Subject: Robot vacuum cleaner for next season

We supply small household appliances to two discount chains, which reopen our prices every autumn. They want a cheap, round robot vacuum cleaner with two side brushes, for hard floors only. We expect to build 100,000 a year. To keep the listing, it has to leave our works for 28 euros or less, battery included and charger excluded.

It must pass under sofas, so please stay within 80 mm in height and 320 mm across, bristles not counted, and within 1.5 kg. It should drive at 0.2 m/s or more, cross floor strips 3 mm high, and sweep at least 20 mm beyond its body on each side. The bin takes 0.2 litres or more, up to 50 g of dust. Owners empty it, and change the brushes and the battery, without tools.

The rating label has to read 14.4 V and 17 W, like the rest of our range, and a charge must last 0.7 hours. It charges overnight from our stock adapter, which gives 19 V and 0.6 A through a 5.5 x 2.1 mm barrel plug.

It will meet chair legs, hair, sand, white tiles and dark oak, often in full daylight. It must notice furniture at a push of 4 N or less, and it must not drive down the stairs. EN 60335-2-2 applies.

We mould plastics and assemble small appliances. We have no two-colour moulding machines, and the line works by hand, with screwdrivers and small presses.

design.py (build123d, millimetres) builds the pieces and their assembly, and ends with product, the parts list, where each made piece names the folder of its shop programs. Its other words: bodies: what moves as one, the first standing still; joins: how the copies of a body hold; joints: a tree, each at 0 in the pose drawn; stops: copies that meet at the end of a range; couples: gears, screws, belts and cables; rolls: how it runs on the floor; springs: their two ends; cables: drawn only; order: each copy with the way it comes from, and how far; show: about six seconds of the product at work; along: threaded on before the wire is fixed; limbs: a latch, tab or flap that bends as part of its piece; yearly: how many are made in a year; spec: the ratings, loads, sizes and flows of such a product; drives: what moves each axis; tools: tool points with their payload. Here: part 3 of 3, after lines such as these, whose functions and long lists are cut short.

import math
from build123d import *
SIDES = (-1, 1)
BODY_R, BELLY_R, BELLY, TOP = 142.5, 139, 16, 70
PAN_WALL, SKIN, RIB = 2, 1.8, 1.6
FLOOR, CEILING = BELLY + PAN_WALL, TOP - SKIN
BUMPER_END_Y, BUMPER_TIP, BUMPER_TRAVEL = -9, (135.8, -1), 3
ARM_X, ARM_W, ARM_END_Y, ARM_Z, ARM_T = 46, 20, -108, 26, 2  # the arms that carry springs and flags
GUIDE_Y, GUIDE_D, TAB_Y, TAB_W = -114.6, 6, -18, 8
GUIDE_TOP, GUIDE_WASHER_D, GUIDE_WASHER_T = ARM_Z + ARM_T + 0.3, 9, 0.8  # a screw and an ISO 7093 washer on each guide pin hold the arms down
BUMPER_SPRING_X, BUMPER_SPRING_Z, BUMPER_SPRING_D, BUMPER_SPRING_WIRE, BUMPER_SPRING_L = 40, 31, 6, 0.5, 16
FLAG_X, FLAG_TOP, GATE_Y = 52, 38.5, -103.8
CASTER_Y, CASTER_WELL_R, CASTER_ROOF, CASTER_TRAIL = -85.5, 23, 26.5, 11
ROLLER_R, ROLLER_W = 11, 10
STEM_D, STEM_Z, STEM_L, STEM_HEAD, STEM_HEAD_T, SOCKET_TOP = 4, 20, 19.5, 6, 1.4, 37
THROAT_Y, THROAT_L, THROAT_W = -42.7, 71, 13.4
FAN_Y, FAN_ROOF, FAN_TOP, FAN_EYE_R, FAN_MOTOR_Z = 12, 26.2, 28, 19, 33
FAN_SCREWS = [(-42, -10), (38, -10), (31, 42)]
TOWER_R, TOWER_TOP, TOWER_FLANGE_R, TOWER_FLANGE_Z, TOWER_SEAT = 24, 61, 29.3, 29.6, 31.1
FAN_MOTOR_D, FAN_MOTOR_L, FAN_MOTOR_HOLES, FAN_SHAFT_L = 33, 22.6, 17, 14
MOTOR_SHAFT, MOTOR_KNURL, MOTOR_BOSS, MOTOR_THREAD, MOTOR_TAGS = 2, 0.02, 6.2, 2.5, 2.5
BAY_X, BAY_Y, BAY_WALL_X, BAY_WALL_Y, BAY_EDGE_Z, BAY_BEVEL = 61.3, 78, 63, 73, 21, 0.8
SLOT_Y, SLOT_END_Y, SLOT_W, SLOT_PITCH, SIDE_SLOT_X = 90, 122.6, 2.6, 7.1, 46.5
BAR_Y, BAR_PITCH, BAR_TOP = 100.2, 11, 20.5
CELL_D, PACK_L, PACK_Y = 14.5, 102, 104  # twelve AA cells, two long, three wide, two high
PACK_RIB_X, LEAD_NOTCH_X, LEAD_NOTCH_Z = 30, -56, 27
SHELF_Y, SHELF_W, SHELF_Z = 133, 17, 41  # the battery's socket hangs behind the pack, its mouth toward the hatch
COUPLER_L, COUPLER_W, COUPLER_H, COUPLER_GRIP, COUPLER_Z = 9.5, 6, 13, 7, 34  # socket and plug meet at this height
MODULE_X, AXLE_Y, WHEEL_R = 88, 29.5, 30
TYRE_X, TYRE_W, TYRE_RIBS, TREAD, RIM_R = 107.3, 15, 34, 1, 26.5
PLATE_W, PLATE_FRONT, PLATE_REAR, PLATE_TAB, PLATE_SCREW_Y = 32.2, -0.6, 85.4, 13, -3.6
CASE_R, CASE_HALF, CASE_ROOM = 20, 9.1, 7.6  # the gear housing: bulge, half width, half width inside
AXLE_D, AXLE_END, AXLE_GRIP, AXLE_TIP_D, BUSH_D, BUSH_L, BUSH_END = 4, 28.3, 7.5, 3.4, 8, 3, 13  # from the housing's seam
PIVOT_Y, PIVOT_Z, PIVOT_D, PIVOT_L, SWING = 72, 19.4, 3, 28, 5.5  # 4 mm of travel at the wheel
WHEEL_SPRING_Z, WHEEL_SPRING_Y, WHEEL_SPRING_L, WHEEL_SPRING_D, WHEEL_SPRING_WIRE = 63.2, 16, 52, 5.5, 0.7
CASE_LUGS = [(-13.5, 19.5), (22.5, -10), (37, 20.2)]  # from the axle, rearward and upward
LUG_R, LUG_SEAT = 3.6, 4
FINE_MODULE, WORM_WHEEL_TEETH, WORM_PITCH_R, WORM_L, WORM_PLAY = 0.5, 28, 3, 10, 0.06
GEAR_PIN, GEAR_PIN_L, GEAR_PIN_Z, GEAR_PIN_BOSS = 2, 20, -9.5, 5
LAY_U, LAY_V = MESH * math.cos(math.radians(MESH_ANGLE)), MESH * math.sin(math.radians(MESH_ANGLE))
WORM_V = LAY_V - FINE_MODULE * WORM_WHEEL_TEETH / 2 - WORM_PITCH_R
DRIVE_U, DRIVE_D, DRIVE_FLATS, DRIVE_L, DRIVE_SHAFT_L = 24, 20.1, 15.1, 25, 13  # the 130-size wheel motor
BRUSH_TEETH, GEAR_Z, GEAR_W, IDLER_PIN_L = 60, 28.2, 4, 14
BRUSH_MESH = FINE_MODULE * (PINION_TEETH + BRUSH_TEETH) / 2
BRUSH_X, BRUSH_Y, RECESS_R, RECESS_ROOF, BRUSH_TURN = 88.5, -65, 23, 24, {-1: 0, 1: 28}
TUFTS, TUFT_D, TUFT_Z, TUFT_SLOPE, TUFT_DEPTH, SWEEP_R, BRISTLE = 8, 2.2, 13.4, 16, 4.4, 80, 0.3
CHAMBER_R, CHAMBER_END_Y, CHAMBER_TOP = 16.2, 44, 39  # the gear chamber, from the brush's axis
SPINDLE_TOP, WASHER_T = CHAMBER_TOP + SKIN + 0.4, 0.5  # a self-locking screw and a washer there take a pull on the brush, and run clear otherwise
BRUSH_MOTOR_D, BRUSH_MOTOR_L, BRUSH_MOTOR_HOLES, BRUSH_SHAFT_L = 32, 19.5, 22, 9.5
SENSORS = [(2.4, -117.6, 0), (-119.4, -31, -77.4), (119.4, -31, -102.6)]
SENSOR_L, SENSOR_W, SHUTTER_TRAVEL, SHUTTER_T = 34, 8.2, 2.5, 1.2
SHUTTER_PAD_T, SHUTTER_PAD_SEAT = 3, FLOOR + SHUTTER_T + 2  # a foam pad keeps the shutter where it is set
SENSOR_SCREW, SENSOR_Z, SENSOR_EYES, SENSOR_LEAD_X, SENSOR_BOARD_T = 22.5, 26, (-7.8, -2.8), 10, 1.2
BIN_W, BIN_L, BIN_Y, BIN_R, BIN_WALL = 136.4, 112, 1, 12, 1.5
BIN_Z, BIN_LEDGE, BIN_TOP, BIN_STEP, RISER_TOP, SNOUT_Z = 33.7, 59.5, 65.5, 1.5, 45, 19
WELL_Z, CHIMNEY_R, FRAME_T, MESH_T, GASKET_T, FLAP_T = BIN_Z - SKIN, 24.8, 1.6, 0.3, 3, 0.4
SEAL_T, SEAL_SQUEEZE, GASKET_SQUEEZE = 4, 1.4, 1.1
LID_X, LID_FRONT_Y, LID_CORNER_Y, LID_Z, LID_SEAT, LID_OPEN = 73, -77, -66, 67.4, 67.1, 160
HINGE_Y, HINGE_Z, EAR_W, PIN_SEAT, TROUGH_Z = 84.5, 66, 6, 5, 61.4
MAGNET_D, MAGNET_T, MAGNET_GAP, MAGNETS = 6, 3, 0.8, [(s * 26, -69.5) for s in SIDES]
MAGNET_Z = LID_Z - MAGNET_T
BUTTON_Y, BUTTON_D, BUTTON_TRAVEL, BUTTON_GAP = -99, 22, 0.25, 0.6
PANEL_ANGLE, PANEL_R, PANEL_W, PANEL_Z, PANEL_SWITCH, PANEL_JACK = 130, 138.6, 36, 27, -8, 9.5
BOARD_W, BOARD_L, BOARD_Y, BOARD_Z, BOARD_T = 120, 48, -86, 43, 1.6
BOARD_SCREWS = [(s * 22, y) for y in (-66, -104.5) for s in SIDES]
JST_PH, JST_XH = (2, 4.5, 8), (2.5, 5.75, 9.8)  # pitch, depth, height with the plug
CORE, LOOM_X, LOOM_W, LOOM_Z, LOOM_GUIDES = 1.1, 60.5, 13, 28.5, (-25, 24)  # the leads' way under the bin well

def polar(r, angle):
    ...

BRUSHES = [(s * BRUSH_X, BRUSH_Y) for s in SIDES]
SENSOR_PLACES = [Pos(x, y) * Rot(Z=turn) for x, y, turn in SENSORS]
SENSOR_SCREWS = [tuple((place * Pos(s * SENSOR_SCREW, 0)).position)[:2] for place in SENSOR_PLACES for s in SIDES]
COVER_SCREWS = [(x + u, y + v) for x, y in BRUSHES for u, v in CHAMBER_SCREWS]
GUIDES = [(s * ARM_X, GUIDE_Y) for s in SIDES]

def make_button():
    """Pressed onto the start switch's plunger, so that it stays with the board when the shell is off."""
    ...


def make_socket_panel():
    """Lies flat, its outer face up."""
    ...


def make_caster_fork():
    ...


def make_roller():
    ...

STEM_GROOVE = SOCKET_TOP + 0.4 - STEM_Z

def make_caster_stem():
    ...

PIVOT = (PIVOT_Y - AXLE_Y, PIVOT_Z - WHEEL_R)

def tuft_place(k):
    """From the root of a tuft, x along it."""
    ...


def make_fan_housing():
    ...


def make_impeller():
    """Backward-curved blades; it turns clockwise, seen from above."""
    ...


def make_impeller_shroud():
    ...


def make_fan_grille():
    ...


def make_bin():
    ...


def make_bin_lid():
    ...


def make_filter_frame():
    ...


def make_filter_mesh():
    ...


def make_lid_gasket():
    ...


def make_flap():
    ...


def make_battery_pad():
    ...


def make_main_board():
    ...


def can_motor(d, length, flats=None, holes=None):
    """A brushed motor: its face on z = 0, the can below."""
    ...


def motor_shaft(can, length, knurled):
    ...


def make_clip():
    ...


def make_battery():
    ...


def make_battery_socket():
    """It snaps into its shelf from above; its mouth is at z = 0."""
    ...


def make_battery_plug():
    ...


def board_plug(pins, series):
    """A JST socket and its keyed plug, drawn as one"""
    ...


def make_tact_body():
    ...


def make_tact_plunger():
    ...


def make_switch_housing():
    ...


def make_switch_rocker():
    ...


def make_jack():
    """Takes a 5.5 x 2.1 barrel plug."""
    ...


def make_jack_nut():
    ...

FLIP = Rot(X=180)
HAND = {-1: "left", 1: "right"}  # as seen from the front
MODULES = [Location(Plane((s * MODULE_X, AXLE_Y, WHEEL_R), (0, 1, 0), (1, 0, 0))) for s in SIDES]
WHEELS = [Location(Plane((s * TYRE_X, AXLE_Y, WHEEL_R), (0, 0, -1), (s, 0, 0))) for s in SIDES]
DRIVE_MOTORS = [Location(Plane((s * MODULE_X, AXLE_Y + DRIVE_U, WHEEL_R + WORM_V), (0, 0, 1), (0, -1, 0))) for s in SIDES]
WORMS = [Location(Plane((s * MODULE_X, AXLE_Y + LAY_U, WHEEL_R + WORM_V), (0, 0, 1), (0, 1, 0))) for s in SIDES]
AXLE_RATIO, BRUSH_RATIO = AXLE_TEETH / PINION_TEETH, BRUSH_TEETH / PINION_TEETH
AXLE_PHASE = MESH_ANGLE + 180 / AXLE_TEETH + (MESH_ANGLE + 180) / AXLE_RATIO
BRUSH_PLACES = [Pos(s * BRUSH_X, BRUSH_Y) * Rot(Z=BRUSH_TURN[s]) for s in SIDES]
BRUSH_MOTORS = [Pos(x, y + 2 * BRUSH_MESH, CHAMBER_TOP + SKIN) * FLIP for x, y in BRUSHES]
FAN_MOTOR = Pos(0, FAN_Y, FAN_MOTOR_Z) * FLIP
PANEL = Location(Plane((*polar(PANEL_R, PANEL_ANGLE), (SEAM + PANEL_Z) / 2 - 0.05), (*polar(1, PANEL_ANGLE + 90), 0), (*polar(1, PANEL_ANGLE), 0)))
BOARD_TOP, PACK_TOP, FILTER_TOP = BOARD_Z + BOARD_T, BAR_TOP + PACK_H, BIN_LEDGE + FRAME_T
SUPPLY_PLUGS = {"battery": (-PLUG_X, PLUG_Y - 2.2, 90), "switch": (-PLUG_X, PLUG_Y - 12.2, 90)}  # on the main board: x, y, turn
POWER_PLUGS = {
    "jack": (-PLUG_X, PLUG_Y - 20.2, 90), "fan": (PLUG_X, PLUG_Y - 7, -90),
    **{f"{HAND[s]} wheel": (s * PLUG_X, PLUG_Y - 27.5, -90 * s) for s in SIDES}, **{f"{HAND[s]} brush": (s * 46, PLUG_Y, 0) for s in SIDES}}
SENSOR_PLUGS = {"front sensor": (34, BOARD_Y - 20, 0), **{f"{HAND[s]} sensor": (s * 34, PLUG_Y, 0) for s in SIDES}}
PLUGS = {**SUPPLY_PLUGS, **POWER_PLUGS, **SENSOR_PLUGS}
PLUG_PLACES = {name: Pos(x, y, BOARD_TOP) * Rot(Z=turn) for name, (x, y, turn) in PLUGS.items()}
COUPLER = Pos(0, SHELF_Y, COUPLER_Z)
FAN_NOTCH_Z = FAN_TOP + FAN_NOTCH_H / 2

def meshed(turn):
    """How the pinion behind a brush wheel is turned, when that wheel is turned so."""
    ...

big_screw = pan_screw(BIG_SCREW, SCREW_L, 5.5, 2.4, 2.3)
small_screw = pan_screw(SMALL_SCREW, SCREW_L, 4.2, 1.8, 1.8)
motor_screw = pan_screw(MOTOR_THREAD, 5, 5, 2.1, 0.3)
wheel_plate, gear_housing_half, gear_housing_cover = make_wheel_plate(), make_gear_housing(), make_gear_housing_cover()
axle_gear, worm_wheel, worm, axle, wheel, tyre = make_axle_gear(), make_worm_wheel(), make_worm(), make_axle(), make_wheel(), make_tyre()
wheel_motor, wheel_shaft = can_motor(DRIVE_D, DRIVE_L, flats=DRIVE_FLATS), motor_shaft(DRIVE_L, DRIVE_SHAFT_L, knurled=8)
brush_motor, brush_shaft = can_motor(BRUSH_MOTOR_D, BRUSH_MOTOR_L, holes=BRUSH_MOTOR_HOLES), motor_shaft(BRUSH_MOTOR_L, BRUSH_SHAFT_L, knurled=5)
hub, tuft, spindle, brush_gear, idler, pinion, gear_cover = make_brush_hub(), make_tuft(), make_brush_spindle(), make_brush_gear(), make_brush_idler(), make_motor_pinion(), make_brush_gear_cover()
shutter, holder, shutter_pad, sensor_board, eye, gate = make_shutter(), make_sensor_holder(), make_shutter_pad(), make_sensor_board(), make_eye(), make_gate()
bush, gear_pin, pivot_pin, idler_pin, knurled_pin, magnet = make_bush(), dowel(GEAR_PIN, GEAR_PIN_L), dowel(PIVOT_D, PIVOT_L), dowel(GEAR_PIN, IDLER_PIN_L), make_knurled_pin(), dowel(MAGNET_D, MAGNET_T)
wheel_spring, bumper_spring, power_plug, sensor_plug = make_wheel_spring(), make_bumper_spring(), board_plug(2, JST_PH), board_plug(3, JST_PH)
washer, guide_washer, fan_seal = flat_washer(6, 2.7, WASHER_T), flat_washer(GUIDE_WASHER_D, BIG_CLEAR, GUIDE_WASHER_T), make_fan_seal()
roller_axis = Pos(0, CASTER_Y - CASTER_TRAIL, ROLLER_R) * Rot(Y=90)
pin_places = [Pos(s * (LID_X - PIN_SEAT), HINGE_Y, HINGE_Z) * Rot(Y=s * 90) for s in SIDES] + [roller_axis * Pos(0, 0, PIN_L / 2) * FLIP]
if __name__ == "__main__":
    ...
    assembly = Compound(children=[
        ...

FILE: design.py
        *[Pos(x, y, GUIDE_TOP + GUIDE_WASHER_T) * big_screw for x, y in GUIDES],  # Bumper screw
        *[place * knurled_pin for place in pin_places],  # Knurled pin
        *[Pos(x, y, z) * magnet for z in (MAGNET_Z, MAGNET_Z - MAGNET_GAP - MAGNET_T) for x, y in MAGNETS],  # Magnet
        Pos(0, CASTER_Y) * make_caster_fork(),  # Caster fork-1
        Pos(0, CASTER_Y, STEM_Z) * make_caster_stem(),  # Caster stem-1
        Pos(0, CASTER_Y, STEM_Z + STEM_GROOVE) * make_clip(),  # Caster clip-1
        roller_axis * make_roller(),  # Roller-1
        *[Pos(s * MODULE_X, 0) * wheel_plate for s in SIDES],  # Wheel plate
        *[Pos(s * MODULE_X, PLATE_SCREW_Y, BELLY + 0.6) * FLIP * big_screw for s in SIDES],  # Plate screw
        *[m * gear_housing_half for m in MODULES],  # Gear housing
        *[m * gear_housing_cover for m in MODULES],  # Gear housing cover
        *[m * Pos(u, v, LUG_SEAT) * small_screw for m in MODULES for u, v in CASE_LUGS],  # Housing screw
        *[m * Pos(0, 0, z) * bush for m in MODULES for z in (-CASE_ROOM - BUSH_L, CASE_ROOM)],  # Bush
        *[m * Pos(*PIVOT, -PIVOT_L / 2) * pivot_pin for m in MODULES],  # Pivot pin
        *[m * Pos(LAY_U, LAY_V, GEAR_PIN_Z) * gear_pin for m in MODULES],  # Gear pin
        *[m * Pos(LAY_U, LAY_V) * worm_wheel for m in MODULES],  # Worm wheel
        *[m * Rot(Z=AXLE_PHASE) * axle_gear for m in MODULES],  # Axle gear
        *[place * wheel_motor for place in DRIVE_MOTORS],  # Wheel motor
        *[place * wheel_shaft for place in DRIVE_MOTORS],  # Wheel motor shaft
        *[place * worm for place in WORMS],  # Worm
        *[place * Pos(0, 0, MODULE_X - TYRE_X) * axle for place in WHEELS],  # Axle
        *[place * wheel for place in WHEELS],  # Wheel
        *[place * tyre for place in WHEELS],  # Tyre
        *[Pos(s * MODULE_X, WHEEL_SPRING_Y, WHEEL_SPRING_Z) * Rot(X=-90) * wheel_spring for s in SIDES],  # Wheel spring
        *[place * hub for place in BRUSH_PLACES],  # Brush hub
        *[place * tuft_place(k) * tuft for place in BRUSH_PLACES for k in range(TUFTS)],  # Tuft
        *[place * spindle for place in BRUSH_PLACES],  # Brush spindle
        *[place * brush_gear for place in BRUSH_PLACES],  # Brush gear
        *[place * Pos(0, 0, SPINDLE_TOP) * washer for place in BRUSH_PLACES],  # Spindle washer
        *[place * Pos(0, 0, SPINDLE_TOP + WASHER_T) * small_screw for place in BRUSH_PLACES],  # Spindle screw
        *[Pos(s * BRUSH_X, BRUSH_Y + BRUSH_MESH) * Rot(Z=meshed(BRUSH_TURN[s])) * idler for s in SIDES],  # Brush idler
        *[Pos(s * BRUSH_X, BRUSH_Y + 2 * BRUSH_MESH) * Rot(Z=meshed(meshed(BRUSH_TURN[s]))) * pinion for s in SIDES],  # Motor pinion
        *[Pos(x, y + BRUSH_MESH, RECESS_ROOF + 1) * idler_pin for x, y in BRUSHES],  # Idler pin
        *[Pos(x, y) * gear_cover for x, y in BRUSHES],  # Brush gear cover
        *[place * brush_motor for place in BRUSH_MOTORS],  # Brush motor
        *[place * brush_shaft for place in BRUSH_MOTORS],  # Brush motor shaft
        *[place * Pos(s * BRUSH_MOTOR_HOLES / 2, 0, SKIN) * motor_screw for place in BRUSH_MOTORS for s in SIDES],  # Brush motor screw
        *[Pos(x, y, CHAMBER_TOP + SKIN) * small_screw for x, y in COVER_SCREWS],  # Gear cover screw
        Location() * make_fan_housing(),  # Fan housing-1
        FAN_MOTOR * can_motor(FAN_MOTOR_D, FAN_MOTOR_L, holes=FAN_MOTOR_HOLES),  # Fan motor-1
        FAN_MOTOR * motor_shaft(FAN_MOTOR_L, FAN_SHAFT_L, knurled=8),  # Fan motor shaft-1
        *[FAN_MOTOR * Pos(s * FAN_MOTOR_HOLES / 2, 0, SKIN) * motor_screw for s in SIDES],  # Fan motor screw
        Pos(0, FAN_Y) * make_impeller(),  # Impeller-1
        Pos(0, FAN_Y) * make_impeller_shroud(),  # Impeller shroud-1
        Pos(0, FAN_Y) * make_fan_grille(),  # Fan grille-1
        *[Pos(0, FAN_Y, z) * fan_seal for z in (TOWER_SEAT, BIN_LEDGE - SEAL_T)],  # Fan seal
        *[Pos(x, y, FAN_TOP) * small_screw for x, y in FAN_SCREWS],  # Fan screw
        Location() * make_bin(),  # Bin-1
        Pos(0, THROAT_Y, RISER_TOP) * make_flap(),  # Flap-1
        Location() * make_filter_frame(),  # Filter frame-1
        Pos(0, 0, FILTER_TOP) * make_filter_mesh(),  # Filter mesh-1
        Pos(0, 0, FILTER_TOP) * make_lid_gasket(),  # Lid gasket-1
        Location() * make_bin_lid(),  # Bin lid-1
        *[place * shutter for place in SENSOR_PLACES],  # Shutter
        *[place * holder for place in SENSOR_PLACES],  # Sensor holder
        *[place * Pos(SENSOR_LEAD_X, 0, SHUTTER_PAD_SEAT - SHUTTER_PAD_T) * shutter_pad for place in SENSOR_PLACES],  # Shutter pad
        *[place * Pos(0, 0, SENSOR_Z + 1.5) * sensor_board for place in SENSOR_PLACES],  # Sensor board
        *[place * Pos(SENSOR_EYES[0], 0, SENSOR_Z + 1.5) * FLIP * eye for place in SENSOR_PLACES],  # Emitter
        *[place * Pos(SENSOR_EYES[1], 0, SENSOR_Z + 1.5) * FLIP * eye for place in SENSOR_PLACES],  # Receiver
        *[Pos(x, y, SENSOR_Z + 1.5 + SENSOR_BOARD_T) * small_screw for x, y in SENSOR_SCREWS],  # Sensor screw
        Pos(0, BOARD_Y, BOARD_Z) * make_main_board(),  # Main board-1
        *[Pos(x, y, BOARD_TOP) * big_screw for x, y in BOARD_SCREWS],  # Board screw
        *[Pos(s * FLAG_X, GATE_Y, BOARD_Z) * gate for s in SIDES],  # Bumper gate
        PLUG_PLACES["battery"] * board_plug(3, JST_XH),  # Supply plug-1
        PLUG_PLACES["switch"] * board_plug(2, JST_XH),  # Switch plug-1
        *[PLUG_PLACES[name] * power_plug for name in POWER_PLUGS],  # Power plug
        *[PLUG_PLACES[name] * sensor_plug for name in SENSOR_PLUGS],  # Sensor plug
        Pos(0, BUTTON_Y, BOARD_TOP) * make_tact_body(),  # Start switch-1
        Pos(0, BUTTON_Y, BOARD_TOP) * make_tact_plunger(),  # Start switch plunger-1
        Pos(0, BUTTON_Y) * make_button(),  # Button-1
        PANEL * make_socket_panel(),  # Socket panel-1
        PANEL * Pos(PANEL_SWITCH, 0) * make_switch_housing(),  # Main switch-1
        PANEL * Pos(PANEL_SWITCH, 0) * make_switch_rocker(),  # Main switch rocker-1
        PANEL * Pos(PANEL_JACK, 0) * make_jack(),  # Jack-1
        PANEL * Pos(PANEL_JACK, 0, -RIB - 4) * make_jack_nut(),  # Jack nut-1
        Pos(0, PACK_Y, BAR_TOP) * make_battery(),  # Battery-1
        Pos(0, PACK_Y, PACK_TOP) * make_battery_pad(),  # Battery pad-1
        COUPLER * make_battery_socket(),  # Battery socket-1
        COUPLER * make_battery_plug(),  # Battery plug-1
    ])


# The product

UP, DOWN, AHEAD, BACK = [0, 0, 1], [0, 0, -1], [0, -1, 0], [0, 1, 0]
BLACK, SILVER = "#38393b plastic", "#a9aaab plastic"
WHEEL_MOTOR = "brushed DC motor 130, 12 V, 7000 rpm, 1.1 mN m rated, 5.5 mN m stall, 0.5 A stall, knurled shaft"
BRUSH_MOTOR = "brushed DC motor 500, 12 V, 4250 rpm, 2 mN m rated, 12 mN m stall, 0.58 A stall, knurled shaft"
FAN_MOTOR_NAME = "brushed DC motor 520, 14.4 V, 12000 rpm, 10 W, 5.5 mN m rated, knurled shaft"
TACT, ROCKER = "tact switch TS-1109, 6 mm square, 7 mm high, 1.6 N", "miniature rocker switch KCD11, snap-in, 1 pole, 3 A"


def made(name, material, finish, **more):
    return {name: {"folder": name.lower().replace(" ", "_"), "material": material, "finish": finish, **more}}


def unit(name, bought, material, finish, grams, **more):
    return {name: {"bought": bought, "material": material, "finish": finish, "grams": grams, **more}}


def face_threads(holes):
    return [{"male": False, "d": MOTOR_THREAD, "pitch": 0.45, "from": [s * holes / 2, 0, 0], "to": [s * holes / 2, 0, -4]} for s in SIDES]


def copies(name, first, count):
    return [f"{name}-{k}" for k in range(first, first + count)]


def share(name, n, count):
    """The copies that belong to the n-th of two or three like units."""
    return copies(name, (n - 1) * count + 1, count)


def put(names, way=UP, travel=70, **more):
    return {"put": [names] if isinstance(names, str) else names, "from": list(way), "travel": travel, **more}


def first(name):
    return {"put": [name]}


def hinge(name, on, at, axis, **more):
    return {"name": name, "type": "hinge", "on": on, "moves": name, "at": list(at), "axis": list(axis), **more}


def slide(name, at, axis, travel, **more):
    return {"name": name, "type": "slide", "on": "frame", "moves": name, "at": list(at), "axis": list(axis), "range": [0, travel], **more}


def on_frame(*points):
    return [["frame", list(at), list(way)] for at, way in points]


def series(plug):
    return JST_XH if plug in SUPPLY_PLUGS else JST_PH


def poles(place, z, count, pitch, way):
    """Where the cores of a lead meet a plug."""
    return [on_frame(((place * Pos(pitch * (k - (count - 1) / 2), 0, z)).position, way)) for k in range(count)]


def over_plug(name, way):
    """The last bend of a lead, above its plug."""
    x, y, _ = PLUGS[name]
    return on_frame(((x - 5 * way[0], y - 5 * way[1], BOARD_TOP + series(name)[2] + 5), way))


def loom(name, lane, from_y=30):
    """Forward under the bin well, and up beside the main board."""
    x, y, _ = PLUGS[name]
    s = math.copysign(1, x)
    return on_frame(((s * lane, from_y, LOOM_Z), AHEAD), ((s * lane, y + 13, LOOM_Z), AHEAD), ((x + s * 10, y, BOARD_Z - 1), UP), ((x + s * 10, y, BOARD_TOP + series(name)[2]), UP)) + over_plug(name, (-s, 0, 0))


def lead(terminals, through, plug=None, ends=None):
    """One core from each terminal; they run side by side, to the poles of a plug on the main board or to other ends."""
    if plug:
        pitch, _, high = series(plug)
        ends = poles(PLUG_PLACES[plug], high, len(terminals), pitch, DOWN)
    cores = []
    for k, (terminal, end, colour) in enumerate(zip(terminals, ends, ("red", "black", "blue"))):
        pole, side, points = k - (len(terminals) - 1) / 2, Vector(1, 0, 0), list(terminal)
        for body, at, way in through:
            side = Vector(-way[1], way[0], 0).normalized() if way[0] or way[1] else side
            points.append([body, list(Vector(at) + side * pole * (CORE + 0.1)), way])
        cores.append({"d": CORE, "finish": f"{colour} plastic", "through": points + end})
    return cores


def sensor_holes(place):
    return [on_frame(((place * Pos(SENSOR_LEAD_X + 3.6 * k, 0, SENSOR_Z + 1.5 + SENSOR_BOARD_T)).position, UP)) for k in (-1, 0, 1)]


pieces = {
    **made("Base pan", "ABS", BLACK), **made("Top shell", "ABS", SILVER), **made("Lid", "ABS", "#2a2b2e plastic"), **made("Bumper", "ABS", SILVER, inside=BLACK),
    **made("Rim blocks", "ABS", "#57585a plastic"), **made("Fan cover", "ABS", BLACK), **made("Label", "PET", "white plastic"), **made("Battery cover", "ABS", BLACK),
    **made("Mouth frame", "ABS", BLACK), **made("Nozzle", "TPE", "#9a9c9e plastic"), **made("Button", "PC", "clear"), **made("Socket panel", "ABS", BLACK),
    **made("Caster fork", "acetal (POM)", BLACK), **made("Roller", "PA6", "#6a6966 plastic"), **made("Caster stem", "cold-heading steel C10C", "zinc steel"),
    **made("Knurled pin", "cold-heading steel C10C", "zinc steel"),
    **made("Wheel plate", "ABS", BLACK), **made("Gear housing", "ABS", BLACK), **made("Gear housing cover", "ABS", BLACK), **made("Worm", "brass C360", "brass"),
    **made("Worm wheel", "PA6", "#e6e0cc plastic"), **made("Axle gear", "acetal (POM)", "white plastic"), **made("Axle", "cold-heading steel C10C", "zinc steel"),
    **made("Wheel", "ABS", BLACK), **made("Tyre", "TPE", "#656565 plastic"), **made("Wheel spring", "spring steel", "steel"), **made("Bumper spring", "spring steel", "steel"),
    **made("Brush hub", "acetal (POM)", BLACK), **made("Brush spindle", "acetal (POM)", BLACK), **made("Brush gear", "acetal (POM)", "white plastic"),
    **made("Brush idler", "PA6", "#e6e0cc plastic"), **made("Motor pinion", "acetal (POM)", "white plastic"), **made("Brush gear cover", "ABS", BLACK),
    **made("Fan housing", "ABS", BLACK), **made("Impeller", "PA6", "white plastic"), **made("Impeller shroud", "PA6", "white plastic"), **made("Fan grille", "ABS", BLACK),
    **made("Fan seal", "foam", "black foam"), **made("Bin", "SAN", "clear"), **made("Bin lid", "PC", "clear"), **made("Filter frame", "ABS", "#3f5a66 plastic"),
    **made("Filter mesh", "fabric", "white fabric"), **made("Lid gasket", "foam", "black foam"), **made("Flap", "rubber EPDM", "black rubber"),
    **made("Shutter", "ABS", BLACK), **made("Sensor holder", "ABS", "black plastic"), **made("Shutter pad", "foam", "black foam"),
    **made("Sensor board", "FR4", "green"), **made("Main board", "FR4", "green"), **made("Battery pad", "foam", "black foam"),
    **unit("Wheel motor", WHEEL_MOTOR, "steel", "zinc steel", 17), **unit("Wheel motor shaft", WHEEL_MOTOR, "steel", "steel", 1),
    **unit("Brush motor", BRUSH_MOTOR, "steel", "zinc steel", 36, threads=face_threads(BRUSH_MOTOR_HOLES)), **unit("Brush motor shaft", BRUSH_MOTOR, "steel", "steel", 1),
    **unit("Fan motor", FAN_MOTOR_NAME, "steel", "zinc steel", 52, threads=face_threads(FAN_MOTOR_HOLES)), **unit("Fan motor shaft", FAN_MOTOR_NAME, "steel", "steel", 1),
    **unit("Battery", "NiMH battery pack 14.4 V 1000 mAh, 12 AA cells in a shrink sleeve, with 2 A resettable strap fuse and 10 k thermistor", "steel", "#1f6b4f plastic", 240),
    **unit("Battery socket", "panel-lock wire socket, 3 poles, 2.5 mm pitch, keyed, 3 A", "PA6", "white plastic", 0.8), **unit("Battery plug", "latching wire plug, 3 poles, 2.5 mm pitch, keyed, 3 A", "PA6", "white plastic", 0.6),
    **unit("Supply plug", "JST XH connector, 3 poles, socket with plug, 3 A", "PA6", "white plastic", 0.7), **unit("Switch plug", "JST XH connector, 2 poles, socket with plug, 3 A", "PA6", "white plastic", 0.5),

    **unit("Power plug", "JST PH connector, 2 poles, socket with plug, 2 A", "PA6", "white plastic", 0.3), **unit("Sensor plug", "JST PH connector, 3 poles, socket with plug, 2 A", "PA6", "white plastic", 0.4),
    **unit("Emitter", "infrared emitter 3 mm, 940 nm, 20 mA", "PC", "clear", 0.1), **unit("Receiver", "phototransistor 3 mm, 940 nm", "PC", "#20202c plastic", 0.1),
    **unit("Bumper gate", "slotted optical sensor ITR9608, 5 mm gap", "PC", "black plastic", 0.8),
    **unit("Start switch", TACT, "PA6", "black plastic", 0.25), **unit("Start switch plunger", TACT, "acetal (POM)", "grey plastic", 0.06),
    **unit("Main switch", ROCKER, "PA6", "black plastic", 1.4), **unit("Main switch rocker", ROCKER, "PA6", "black plastic", 0.5),
    **unit("Bush", "sintered bronze bush 4 x 8 x 3", "sintered bronze", "bronze", 0.8),
    **unit("Bumper washer", "large or penny washer ISO7093 M3, 9 x 0.8, zinc steel", "mild steel", "zinc steel", 0.35),
    **unit("Tuft", "nylon bristle tuft with its wire anchor, black filament 0.3 x 66", "PA6", "black plastic", 0.2, flexible=True),  # bought as filament, and bunched by the tufting machine
    **{name: {"bought": size, "finish": "blackened steel"} for name, size in (("Case screw", "TAPPING 2.9x9.5"), ("Cover screw", "TAPPING 2.9x9.5"), ("Plate screw", "TAPPING 2.9x9.5"))},
    **{name: {"bought": size} for name, size in (
        ("Board screw", "TAPPING 2.9x9.5"), ("Housing screw", "TAPPING 2.2x9.5"), ("Sensor screw", "TAPPING 2.2x9.5"), ("Gear cover screw", "TAPPING 2.2x9.5"), ("Fan screw", "TAPPING 2.2x9.5"),
        ("Bumper screw", "TAPPING 2.9x9.5"), ("Spindle screw", "TAPPING 2.2x9.5"), ("Spindle washer", "ISO7089 M2.5"),
        ("Brush motor screw", "ISO7045 M2.5x5"), ("Fan motor screw", "ISO7045 M2.5x5"),  # both with a locking patch
        ("Gear pin", "ISO2338 2x20"), ("Idler pin", "ISO2338 2x14"),
        ("Pivot pin", "ISO2338 3x28"), ("Caster clip", "DIN6799 3.2"), ("Magnet", "MAGNET 6x3"), ("Jack", "JACK 5.5x2.1"), ("Jack nut", "ISO4035 M8x1"))},
}

bodies = {
    "frame": ["Base pan-1"], "bumper": ["Bumper-1"], "lid": ["Lid-1", *copies("Knurled pin", 1, 2), *copies("Magnet", 1, 2)], "button": ["Button-1", "Start switch plunger-1"], "main switch": ["Main switch rocker-1"],
    "caster": ["Caster fork-1", "Caster stem-1", "Caster clip-1", "Knurled pin-3"], "roller": ["Roller-1"], "fan": ["Fan motor shaft-1", "Impeller-1", "Impeller shroud-1"],
}
joints = [
    slide("bumper", (0, GUIDE_Y, ARM_Z), BACK, BUMPER_TRAVEL),
    hinge("lid", "frame", (0, HINGE_Y, HINGE_Z), (-1, 0, 0), range=[0, LID_OPEN], holds_by="hand"),  # two pairs of magnets keep it shut, and open it lies back on the shell
    slide("button", (0, BUTTON_Y, TOP), DOWN, BUTTON_TRAVEL, holds_by=["Start switch-1", "Start switch plunger-1"]),
    hinge("main switch", "frame", (PANEL * Pos(PANEL_SWITCH, 0, 0.75)).position, DOWN, range=[0, 22], holds_by=["Main switch-1", "Main switch rocker-1"]),
    hinge("caster", "frame", (0, CASTER_Y, CASTER_ROOF), UP),
    hinge("roller", "caster", (0, CASTER_Y - CASTER_TRAIL, ROLLER_R), (1, 0, 0)),
    hinge("fan", "frame", (0, FAN_Y, FAN_MOTOR_Z), DOWN),
]
stops = [
    *[{"joint": "bumper", "at": at, "between": ["Bumper-1", "Base pan-1"]} for at in (0, BUMPER_TRAVEL)],
    *[{"joint": "lid", "at": at, "between": ["Lid-1", "Top shell-1"]} for at in (0, LID_OPEN)],
    *[{"joint": "button", "at": at, "between": ["Start switch plunger-1", "Start switch-1"]} for at in (0, BUTTON_TRAVEL)],
]
joins = [
    ["Rim blocks-1", "Base pan-1", "glue"], ["Label-1", "Fan cover-1", "glue"], ["Battery cover-1", "Base pan-1", "snap"], ["Mouth frame-1", "Base pan-1", "snap"],
    ["Caster stem-1", "Caster fork-1", "press"], ["Knurled pin-3", "Caster fork-1", "press"], ["Caster clip-1", "Caster stem-1", "snap"],
    *[[pin, "Lid-1", "press"] for pin in copies("Knurled pin", 1, 2)], *[[f"Magnet-{k}", "Lid-1" if k <= 2 else "Top shell-1", "glue"] for k in range(1, 5)],
    ["Impeller-1", "Fan motor shaft-1", "press"], ["Impeller shroud-1", "Impeller-1", "weld"],  # welded by ultrasound, on ridges that aren't drawn
    ["Fan grille-1", "Fan housing-1", "glue"], ["Fan seal-1", "Fan grille-1", "glue"], ["Fan seal-2", "Filter frame-1", "glue"],
    ["Nozzle-1", "Bin-1", "snap"], ["Button-1", "Start switch plunger-1", "press"], ["Battery socket-1", "Base pan-1", "snap"], ["Battery plug-1", "Battery socket-1", "snap"],
    ["Flap-1", "Bin-1", "glue"], ["Filter mesh-1", "Filter frame-1", "glue"], ["Lid gasket-1", "Filter frame-1", "glue"], ["Bin lid-1", "Bin-1", "snap"], ["Bin-1", "Top shell-1", "rests"],
    ["Main switch-1", "Socket panel-1", "snap"], ["Battery pad-1", "Battery-1", "glue"],
]
board_parts = ["Start switch-1", "Supply plug-1", "Switch plug-1", *copies("Power plug", 1, len(POWER_PLUGS)), *copies("Sensor plug", 1, len(SENSOR_PLUGS))]
joins += [[part, "Main board-1", "solder"] for part in board_parts + copies("Bumper gate", 1, 2)]
couples, springs = [], []
# The fan gives 5.5 mN m at 12,000 rpm and 0.69 A, and 8.4 mN m at its driver's limit of 1.06 A
drives = [{"joint": "fan", "by": ["Fan motor-1", "Fan motor shaft-1"], "rated": 0.0055, "peak": 0.0084, "speed": 72000}]

# Supply rails and what hangs on them; every lead has two or three cores of 0.2 mm2 and a keyed plug:
#   14.4 V, 1.2 A running, under 3 A with all motors stalled: NiMH pack with its own fuse - 3 A plugs - 2 A resettable fuse - main switch, which cuts all drives
#   19 V, 0.24 A: jack - constant-current charger - diode - pack; the pack's thermistor (blue core) goes to an analogue input
#   5 V, 0.1 A at most: LP2950 - controller, lamps, beeper; at 12 V the controller sleeps, and the robot then takes under 0.2 mA
#   5 V pulsed, 75 mA: one switch feeds the emitters of the drop sensors and bumper gates; the controller reads lit less dark, so daylight never counts as floor
#   wheel motors: one DRV8870 bridge and shunt each, 0.5 A at stall; starts and reversals are ramped over 0.3 s, which keeps the nose down
#   fan motor: a DRV8870 with shunt, limited to 1.06 A
#   brush motors: one AO3400 switch, freewheel diode, shunt and 0.2 A resettable fuse each, 0.58 A at stall; the right plug has its poles crossed, so both sweep inward
#   all five shunts go to analogue inputs, and a motor that stalls for 0.5 s is cut off
#   drop sensors: pulsed 5 V, signal and ground to an analogue input each; bumper gates and start button: on the main board
inward, fan_tags = (*polar(-1, PANEL_ANGLE), 0), FAN_MOTOR_Z + FAN_MOTOR_L + 1.8
cables = [
    # The pack's lead is 120 mm long, so that it is plugged in while the pack lies beside the hatch
    *lead([on_frame(((-PACK_L / 2, PACK_Y - 16 - 1.2 * k, 33), (-1, 0, 0))) for k in (-1, 0, 1)],
          on_frame(((-56, PACK_Y - 10, 32), BACK), ((-56, 117, 30), BACK), ((-49, 127.5, 27), (1, 0.45, -0.2)), ((-14, SHELF_Y, 22.4), (1, 0, 0))), ends=poles(COUPLER, -COUPLER_GRIP, 3, JST_XH[0], UP)),
    *lead(poles(COUPLER, COUPLER_H, 3, JST_XH[0], UP),
          on_frame(((-10, SHELF_Y, 53), (-1, 0, 0)), ((-PACK_RIB_X, SHELF_Y, 51), (-1, -0.1, -0.1)), ((-46, 124.5, 51), (-1, -0.7, 0)), ((-58.5, PACK_Y + 4, 47), (0, -1, -0.3)), ((-57.5, 90, 40), (0.1, -1, -0.5)),
                   ((LEAD_NOTCH_X, BAY_WALL_Y + 1, LEAD_NOTCH_Z + 2), AHEAD)) + loom("battery", 56), "battery"),
    *lead([on_frame(((PANEL * Pos(PANEL_SWITCH + x, 0, -17.1)).position, (-0.3, -1, 0))) for x in (5, 0)], on_frame(((-76, 89, 36.5), AHEAD), ((-70.5, 79, 33), (0.5, -1, -0.4)), ((-66.5, 64, LOOM_Z), (0.3, -1, 0))) + loom("switch", 59.4), "switch"),
    *lead([on_frame(((PANEL * Pos(PANEL_JACK + x, 0, -13)).position, inward)) for x in (0, -2.2)], on_frame(((-79.5, 85, 33), (1, -0.7, -0.4)), ((-74, 77, 30), (0.4, -1, -0.2)), ((-70, 64, LOOM_Z), (0.3, -1, 0))) + loom("jack", 62.2), "jack"),
    *lead([on_frame(((FAN_MOTOR_D / 3 + 0.2, FAN_Y - 0.6, fan_tags), (1, 0, 0))), on_frame(((0.2 - FAN_MOTOR_D / 3, FAN_Y, fan_tags), (1, 0.6, 0)), ((0, FAN_Y + 4.5, fan_tags), (1, 0, 0)), ((11, FAN_Y + 1.8, fan_tags), (1, -0.4, 0)))],
          on_frame(((14.5, FAN_Y, fan_tags), (1, 0, 0)), ((19.3, FAN_Y, 52.5), DOWN), ((19.3, FAN_Y, FAN_NOTCH_Z + 4.6), DOWN), ((23.9, FAN_Y, FAN_NOTCH_Z), (1, 0, 0)), ((44, FAN_Y, FAN_NOTCH_Z), (1, 0, 0))) + loom("fan", 56, 0), "fan"),
    *lead(sensor_holes(SENSOR_PLACES[0]), on_frame(((16, -116, 46), (0.4, 0.1, 1))) + over_plug("front sensor", (0.8, 0.6, 0)), "front sensor"),
]
order = [
    first("Base pan-1"), put("Rim blocks-1", DOWN, 10),
    {"group": "caster", "steps": [first("Caster fork-1"), put("Caster stem-1", DOWN, 40), put("Roller-1", DOWN, 30), put("Knurled pin-3", (1, 0, 0), 20)]},
    put("@caster", DOWN, 40), put("Caster clip-1", (-1, 0, 0), 8),
]
brush_steps = []

for n, place in enumerate(SENSOR_PLACES, 1):
    name, board = f"shutter {n}", f"Sensor board-{n}"
    bodies[name] = [f"Shutter-{n}"]
    joints.append(slide(name, (place * Pos(0, 0, FLOOR)).position, (*polar(1, SENSORS[n - 1][2]), 0), SHUTTER_TRAVEL, holds_by=[f"Shutter pad-{n}", f"Shutter-{n}"]))
    stops += [{"joint": name, "at": at, "between": [f"Shutter-{n}", "Base pan-1"]} for at in (0, SHUTTER_TRAVEL)]
    joins += [[f"Emitter-{n}", board, "solder"], [f"Receiver-{n}", board, "solder"], [f"Shutter pad-{n}", f"Sensor holder-{n}", "glue"]]
    order += [
        put(f"Shutter-{n}"), {"group": f"holder {n}", "steps": [first(f"Sensor holder-{n}"), put(f"Shutter pad-{n}", DOWN, 10)]}, put(f"@holder {n}"),
        {"group": f"sensor {n}", "steps": [first(board), put([f"Emitter-{n}", f"Receiver-{n}"], DOWN, 10)]}, put(f"@sensor {n}"), put(share("Sensor screw", n, 2)),
    ]

for n, s in enumerate(SIDES, 1):
    hand, x = HAND[s], s * MODULE_X
    arm, wheel_joint, lay, worm_joint = (f"{hand} {what}" for what in ("suspension", "wheel", "worm wheel", "worm"))
    brush, idler_joint, pinion_joint = (f"{hand} {what}" for what in ("brush", "idler", "pinion"))
    housing, cover, bushes, tufts = f"Gear housing-{n}", f"Gear housing cover-{n}", share("Bush", n, 2), share("Tuft", n, TUFTS)
    bodies |= {
        arm: [housing, cover, f"Wheel motor-{n}", f"Gear pin-{n}", *bushes, *share("Housing screw", n, 3)],
        wheel_joint: [f"Wheel-{n}", f"Tyre-{n}", f"Axle-{n}", f"Axle gear-{n}"], lay: [f"Worm wheel-{n}"], worm_joint: [f"Worm-{n}", f"Wheel motor shaft-{n}"],
        brush: [f"Brush hub-{n}", f"Brush spindle-{n}", f"Brush gear-{n}", f"Spindle screw-{n}", f"Spindle washer-{n}", *tufts], idler_joint: [f"Brush idler-{n}"], pinion_joint: [f"Motor pinion-{n}", f"Brush motor shaft-{n}"],
    }
    joints += [
        hinge(arm, "frame", (x, PIVOT_Y, PIVOT_Z), (-1, 0, 0), range=[0, SWING]),
        hinge(wheel_joint, arm, (s * TYRE_X, AXLE_Y, WHEEL_R), (1, 0, 0)),
        hinge(lay, arm, (x, AXLE_Y + LAY_U, WHEEL_R + LAY_V), (1, 0, 0)),
        hinge(worm_joint, arm, (x, AXLE_Y + DRIVE_U, WHEEL_R + WORM_V), BACK),
        *[hinge(name, "frame", (s * BRUSH_X, BRUSH_Y + k * BRUSH_MESH, GEAR_Z), (0, 0, -s)) for k, name in enumerate((brush, idler_joint, pinion_joint))],
    ]
    stops += [{"joint": arm, "at": 0, "between": [housing, f"Wheel plate-{n}"]}, {"joint": arm, "at": SWING, "between": [housing, "Base pan-1"]}]
    couples += [
        {"follows": lay, "drive": wheel_joint, "ratio": -AXLE_RATIO, "between": [f"Worm wheel-{n}", f"Axle gear-{n}"]},
        {"follows": worm_joint, "drive": lay, "ratio": -WORM_WHEEL_TEETH, "between": [f"Worm-{n}", f"Worm wheel-{n}"]},
        {"follows": idler_joint, "drive": brush, "ratio": -BRUSH_RATIO, "between": [f"Brush idler-{n}", f"Brush gear-{n}"]},
        {"follows": pinion_joint, "drive": idler_joint, "ratio": -BRUSH_RATIO, "between": [f"Motor pinion-{n}", f"Brush idler-{n}"]},
    ]
    drives += [  # 98:1 at 40% gives 71 rpm and 0.22 m/s; 25:1 at 80% gives 170 rpm; the controller pulses these motors down to 12 V
        {"joint": wheel_joint, "by": [f"Wheel motor-{n}", f"Wheel motor shaft-{n}"], "rated": 0.043, "peak": 0.21, "speed": 428},
        {"joint": brush, "by": [f"Brush motor-{n}", f"Brush motor shaft-{n}"], "rated": 0.04, "peak": 0.24, "speed": 1020},
    ]
    springs += [
        {"copy": f"Wheel spring-{n}", "from": ["frame", [x, WHEEL_SPRING_Y, WHEEL_SPRING_Z]], "to": [arm, [x, WHEEL_SPRING_Y + WHEEL_SPRING_L, WHEEL_SPRING_Z]]},
        {"copy": f"Bumper spring-{n}", "from": ["bumper", [s * BUMPER_SPRING_X, ARM_END_Y, BUMPER_SPRING_Z]], "to": ["frame", [s * BUMPER_SPRING_X, ARM_END_Y + BUMPER_SPRING_L, BUMPER_SPRING_Z]]},
    ]
    joins += [
        [f"Gear pin-{n}", housing, "press"], [bushes[0], housing, "press"], [bushes[1], cover, "press"], [f"Worm-{n}", f"Wheel motor shaft-{n}", "press"], [f"Axle gear-{n}", f"Axle-{n}", "press"], [f"Wheel-{n}", f"Axle-{n}", "press"], [f"Tyre-{n}", f"Wheel-{n}", "press"],
        [f"Brush gear-{n}", f"Brush spindle-{n}", "press"], [f"Brush hub-{n}", f"Brush spindle-{n}", "snap"], [f"Motor pinion-{n}", f"Brush motor shaft-{n}", "press"], [f"Idler pin-{n}", "Base pan-1", "press"],
        *[[name, f"Brush hub-{n}", "press"] for name in tufts],  # each bunch is doubled round a wire anchor that bites into its hole
    ]
    tags_y, tags_z = AXLE_Y + DRIVE_U + DRIVE_L + MOTOR_TAGS + CORE / 2, WHEEL_R + WORM_V
    brush_y, brush_z = BRUSH_Y + 2 * BRUSH_MESH - 1, CHAMBER_TOP + SKIN + BRUSH_MOTOR_L + 1.6
    cables += [
        *lead([[[arm, [x, tags_y, tags_z + DRIVE_D / 3], UP]], [[arm, [x, tags_y, tags_z - DRIVE_D / 3], UP], [arm, [x - 1.5 * s, tags_y, tags_z + DRIVE_D / 3], UP]]],
              on_frame(((s * 81, 82, 53), (-s, -0.3, 0)), ((s * 74.5, 72, 44), (0, -1, -1)), ((s * 74, 52, LOOM_Z), (-0.2 * s, -1, 0))) + loom(wheel_joint, 65), wheel_joint),
        *lead([on_frame(((s * BRUSH_X + tag * BRUSH_MOTOR_D / 3, brush_y, brush_z), AHEAD)) for tag in SIDES],
              on_frame(((s * 76, -50, brush_z - 0.6), (-0.6 * s, -1, 0)), ((s * 62, -62.5, 60), (-s, -0.3, -0.1))) + over_plug(brush, (-s, 0, 0)), brush),
        *lead(sensor_holes(SENSOR_PLACES[n]), on_frame(((s * 109, -53, 46), (-s, -0.8, 0.2)), ((s * 78, -69, 56), (-s, -0.2, 0.4)), ((s * 56, -71, 62), (-s, 0.1, 0))) + over_plug(f"{hand} sensor", (-0.9 * s, 0.4, 0)), f"{hand} sensor"),
    ]
    along = (1, 0, 0)
    order += [
        {"group": f"{hand} motor", "steps": [{"put": [f"Wheel motor-{n}", f"Wheel motor shaft-{n}"]}, put(f"Worm-{n}", AHEAD, 15)]},
        {"group": f"{hand} cover", "steps": [first(cover), put(bushes[1], (-1, 0, 0), 15)]},
        {"group": f"{hand} road wheel", "steps": [first(f"Wheel-{n}"), put(f"Tyre-{n}", (s, 0, 0), 20)]},
        {"group": f"{hand} axle", "steps": [first(f"Axle-{n}"), put(f"Axle gear-{n}", (-1, 0, 0), 40)]},
        {"group": f"{hand} module", "steps": [
            first(housing), put(bushes[0], along, 15), put(f"@{hand} motor", along, 25), put(f"Gear pin-{n}", along, 25), put(f"Worm wheel-{n}", along, 25), put(f"@{hand} axle", along, 45),
            put(f"@{hand} cover", along, 35), put(share("Housing screw", n, 3), along, 25), put(f"Pivot pin-{n}", along, 35), put(f"@{hand} road wheel", (s, 0, 0), 20)]},
        put(f"@{hand} module", DOWN),
        {"put": [f"Wheel plate-{n}"], "turn": {"at": [x, PLATE_REAR, BELLY], "axis": [1, 0, 0], "angle": 14}, "path": [[0, -4, -1], [0, 0, -30]]},
        put(f"Plate screw-{n}", DOWN, 20), put(f"Wheel spring-{n}", UP, 20),
        put(f"Brush spindle-{n}", DOWN, 40), put(f"Brush gear-{n}"), put(f"Idler pin-{n}"), put(f"Brush idler-{n}"),
        {"group": f"{hand} brush drive", "steps": [first(f"Brush gear cover-{n}"), put([f"Brush motor-{n}", f"Brush motor shaft-{n}"], UP, 20), put(share("Brush motor screw", n, 2), DOWN, 15), put(f"Motor pinion-{n}", DOWN, 15)]},
        put(f"@{hand} brush drive"), put(share("Gear cover screw", n, 3)), put(f"Spindle washer-{n}"), put(f"Spindle screw-{n}"),
    ]
    brush_steps += [
        {"group": f"{hand} side brush", "steps": [first(f"Brush hub-{n}"), *[put(name, (BRUSH_PLACES[n - 1] * tuft_place(k)).x_axis.direction, 10) for k, name in enumerate(tufts)]]},
        put(f"@{hand} side brush", DOWN, 30),
    ]

outward = [-v for v in inward]
order += [
    {"group": "impeller", "steps": [first("Impeller-1"), put("Impeller shroud-1", UP, 15)]},
    {"group": "fan", "steps": [first("Fan housing-1"), put(["Fan motor-1", "Fan motor shaft-1"], UP, 20), put(copies("Fan motor screw", 1, 2), DOWN, 20), put("@impeller", DOWN, 20), put("Fan grille-1", UP, 35), put("Fan seal-1", UP, 35)]},
    put("@fan"), put(copies("Fan screw", 1, 3)),
    put("Fan cover-1", DOWN, 15), put(copies("Cover screw", 1, 2), DOWN, 20), put("Label-1", DOWN, 5), put("Mouth frame-1", DOWN, 25),
    {"group": "bumper", "steps": [first("Bumper-1"), put(copies("Bumper spring", 1, 2), BACK, 10)]}, put("@bumper"), put(copies("Bumper washer", 1, 2)), put(copies("Bumper screw", 1, 2)),
    {"group": "sockets", "steps": [first("Socket panel-1"), put(["Main switch-1", "Main switch rocker-1"], outward, 25), put("Jack-1", outward, 20), put("Jack nut-1", inward, 15)]}, put("@sockets", UP, 30),
    put("Battery socket-1", UP, 30),
    {"group": "board", "steps": [first("Main board-1"), put(board_parts + ["Start switch plunger-1"], UP, 10), put(copies("Bumper gate", 1, 2), DOWN, 10)]},
    put("@board"), put(copies("Board screw", 1, 4)), put("Button-1", UP, 10),
    {"group": "filter", "steps": [first("Filter frame-1"), put("Filter mesh-1", UP, 5), put("Lid gasket-1", UP, 5), put("Fan seal-2", DOWN, 12)]},
    {"group": "bin", "steps": [first("Bin-1"), put("Nozzle-1", DOWN, 25), put("Flap-1", UP, 30), put("@filter", UP, 20), put("Bin lid-1", UP, 20)]},
    {"group": "lid", "steps": [first("Lid-1"), put(copies("Magnet", 1, 2), DOWN, 10)]},
    {"group": "top", "steps": [first("Top shell-1"), put(copies("Magnet", 3, 2), UP, 15), put("@bin"), put("@lid", UP, 15), put("Knurled pin-1", (-1, 0, 0), 18), put("Knurled pin-2", (1, 0, 0), 18)]},
    put("@top"), put(copies("Case screw", 1, 6), DOWN, 50),
    {"group": "pack", "steps": [first("Battery-1"), put("Battery pad-1", UP, 10)]}, put("Battery plug-1", DOWN, 30), put("@pack", DOWN, 50),
    {"put": ["Battery cover-1"], "path": [[0, 4, 0], [0, 0, -20]]},
    *brush_steps,
]


def cleaning(distance, seconds):
    return {"roll": distance, "left brush": 900 * seconds, "right brush": 900 * seconds, "fan": 3600 * seconds}


product = {
    "name": "Robot vacuum cleaner",
    "yearly": 100000,
    "pieces": pieces, "bodies": bodies, "joins": joins, "joints": joints, "stops": stops, "couples": couples, "springs": springs, "drives": drives, "cables": cables, "order": order,
    "limbs": [{"name": "flap", "of": "Flap-1", "box": [[-35, -4.6, -1], [35, 7, 1]], "at": [0, THROAT_Y - 4.6, RISER_TOP + FLAP_T], "axis": [1, 0, 0], "range": [0, 50]}],
    "rolls": {"along": AHEAD, "wheels": [["left wheel", "Tyre-1"], ["right wheel", "Tyre-2"], ["roller", "Roller-1"]]},
    "tools": [{"on": "Bin-1", "at": [0, BIN_Y, BIN_Z + 10], "payload_kg": 0.05}],
    "show": [
        {"move": {"button": BUTTON_TRAVEL}, "seconds": 0.3},
        {"move": {"button": 0, "caster": 180, **cleaning(60, 0.4)}, "seconds": 0.4, "steady": True},
        {"move": cleaning(400, 2.2), "seconds": 1.8, "steady": True},
        {"move": {"bumper": BUMPER_TRAVEL, **cleaning(403, 2.4)}, "seconds": 0.2, "steady": True},
        {"move": {"bumper": 0, "caster": 0, **cleaning(343, 2.8)}, "seconds": 0.4, "steady": True},
        {"move": cleaning(200, 3.6), "seconds": 0.8, "steady": True},
        {"move": {"lid": 110}, "seconds": 1.2},
        {"move": {"lid": 0}, "seconds": 0.9},
    ],
    "spec": {
        "size": [2 * BODY_R, None, TOP], "grams": 1300, "volts": 14.4, "watts": 17, "run_hours": 0.7,
        "flows": [{"of": "air", "in": [0, THROAT_Y, BELLY], "out": [SLOT_PITCH / 2, SLOT_Y + 4, BELLY + 1], "open": {"flap": 50}}],
    },
}
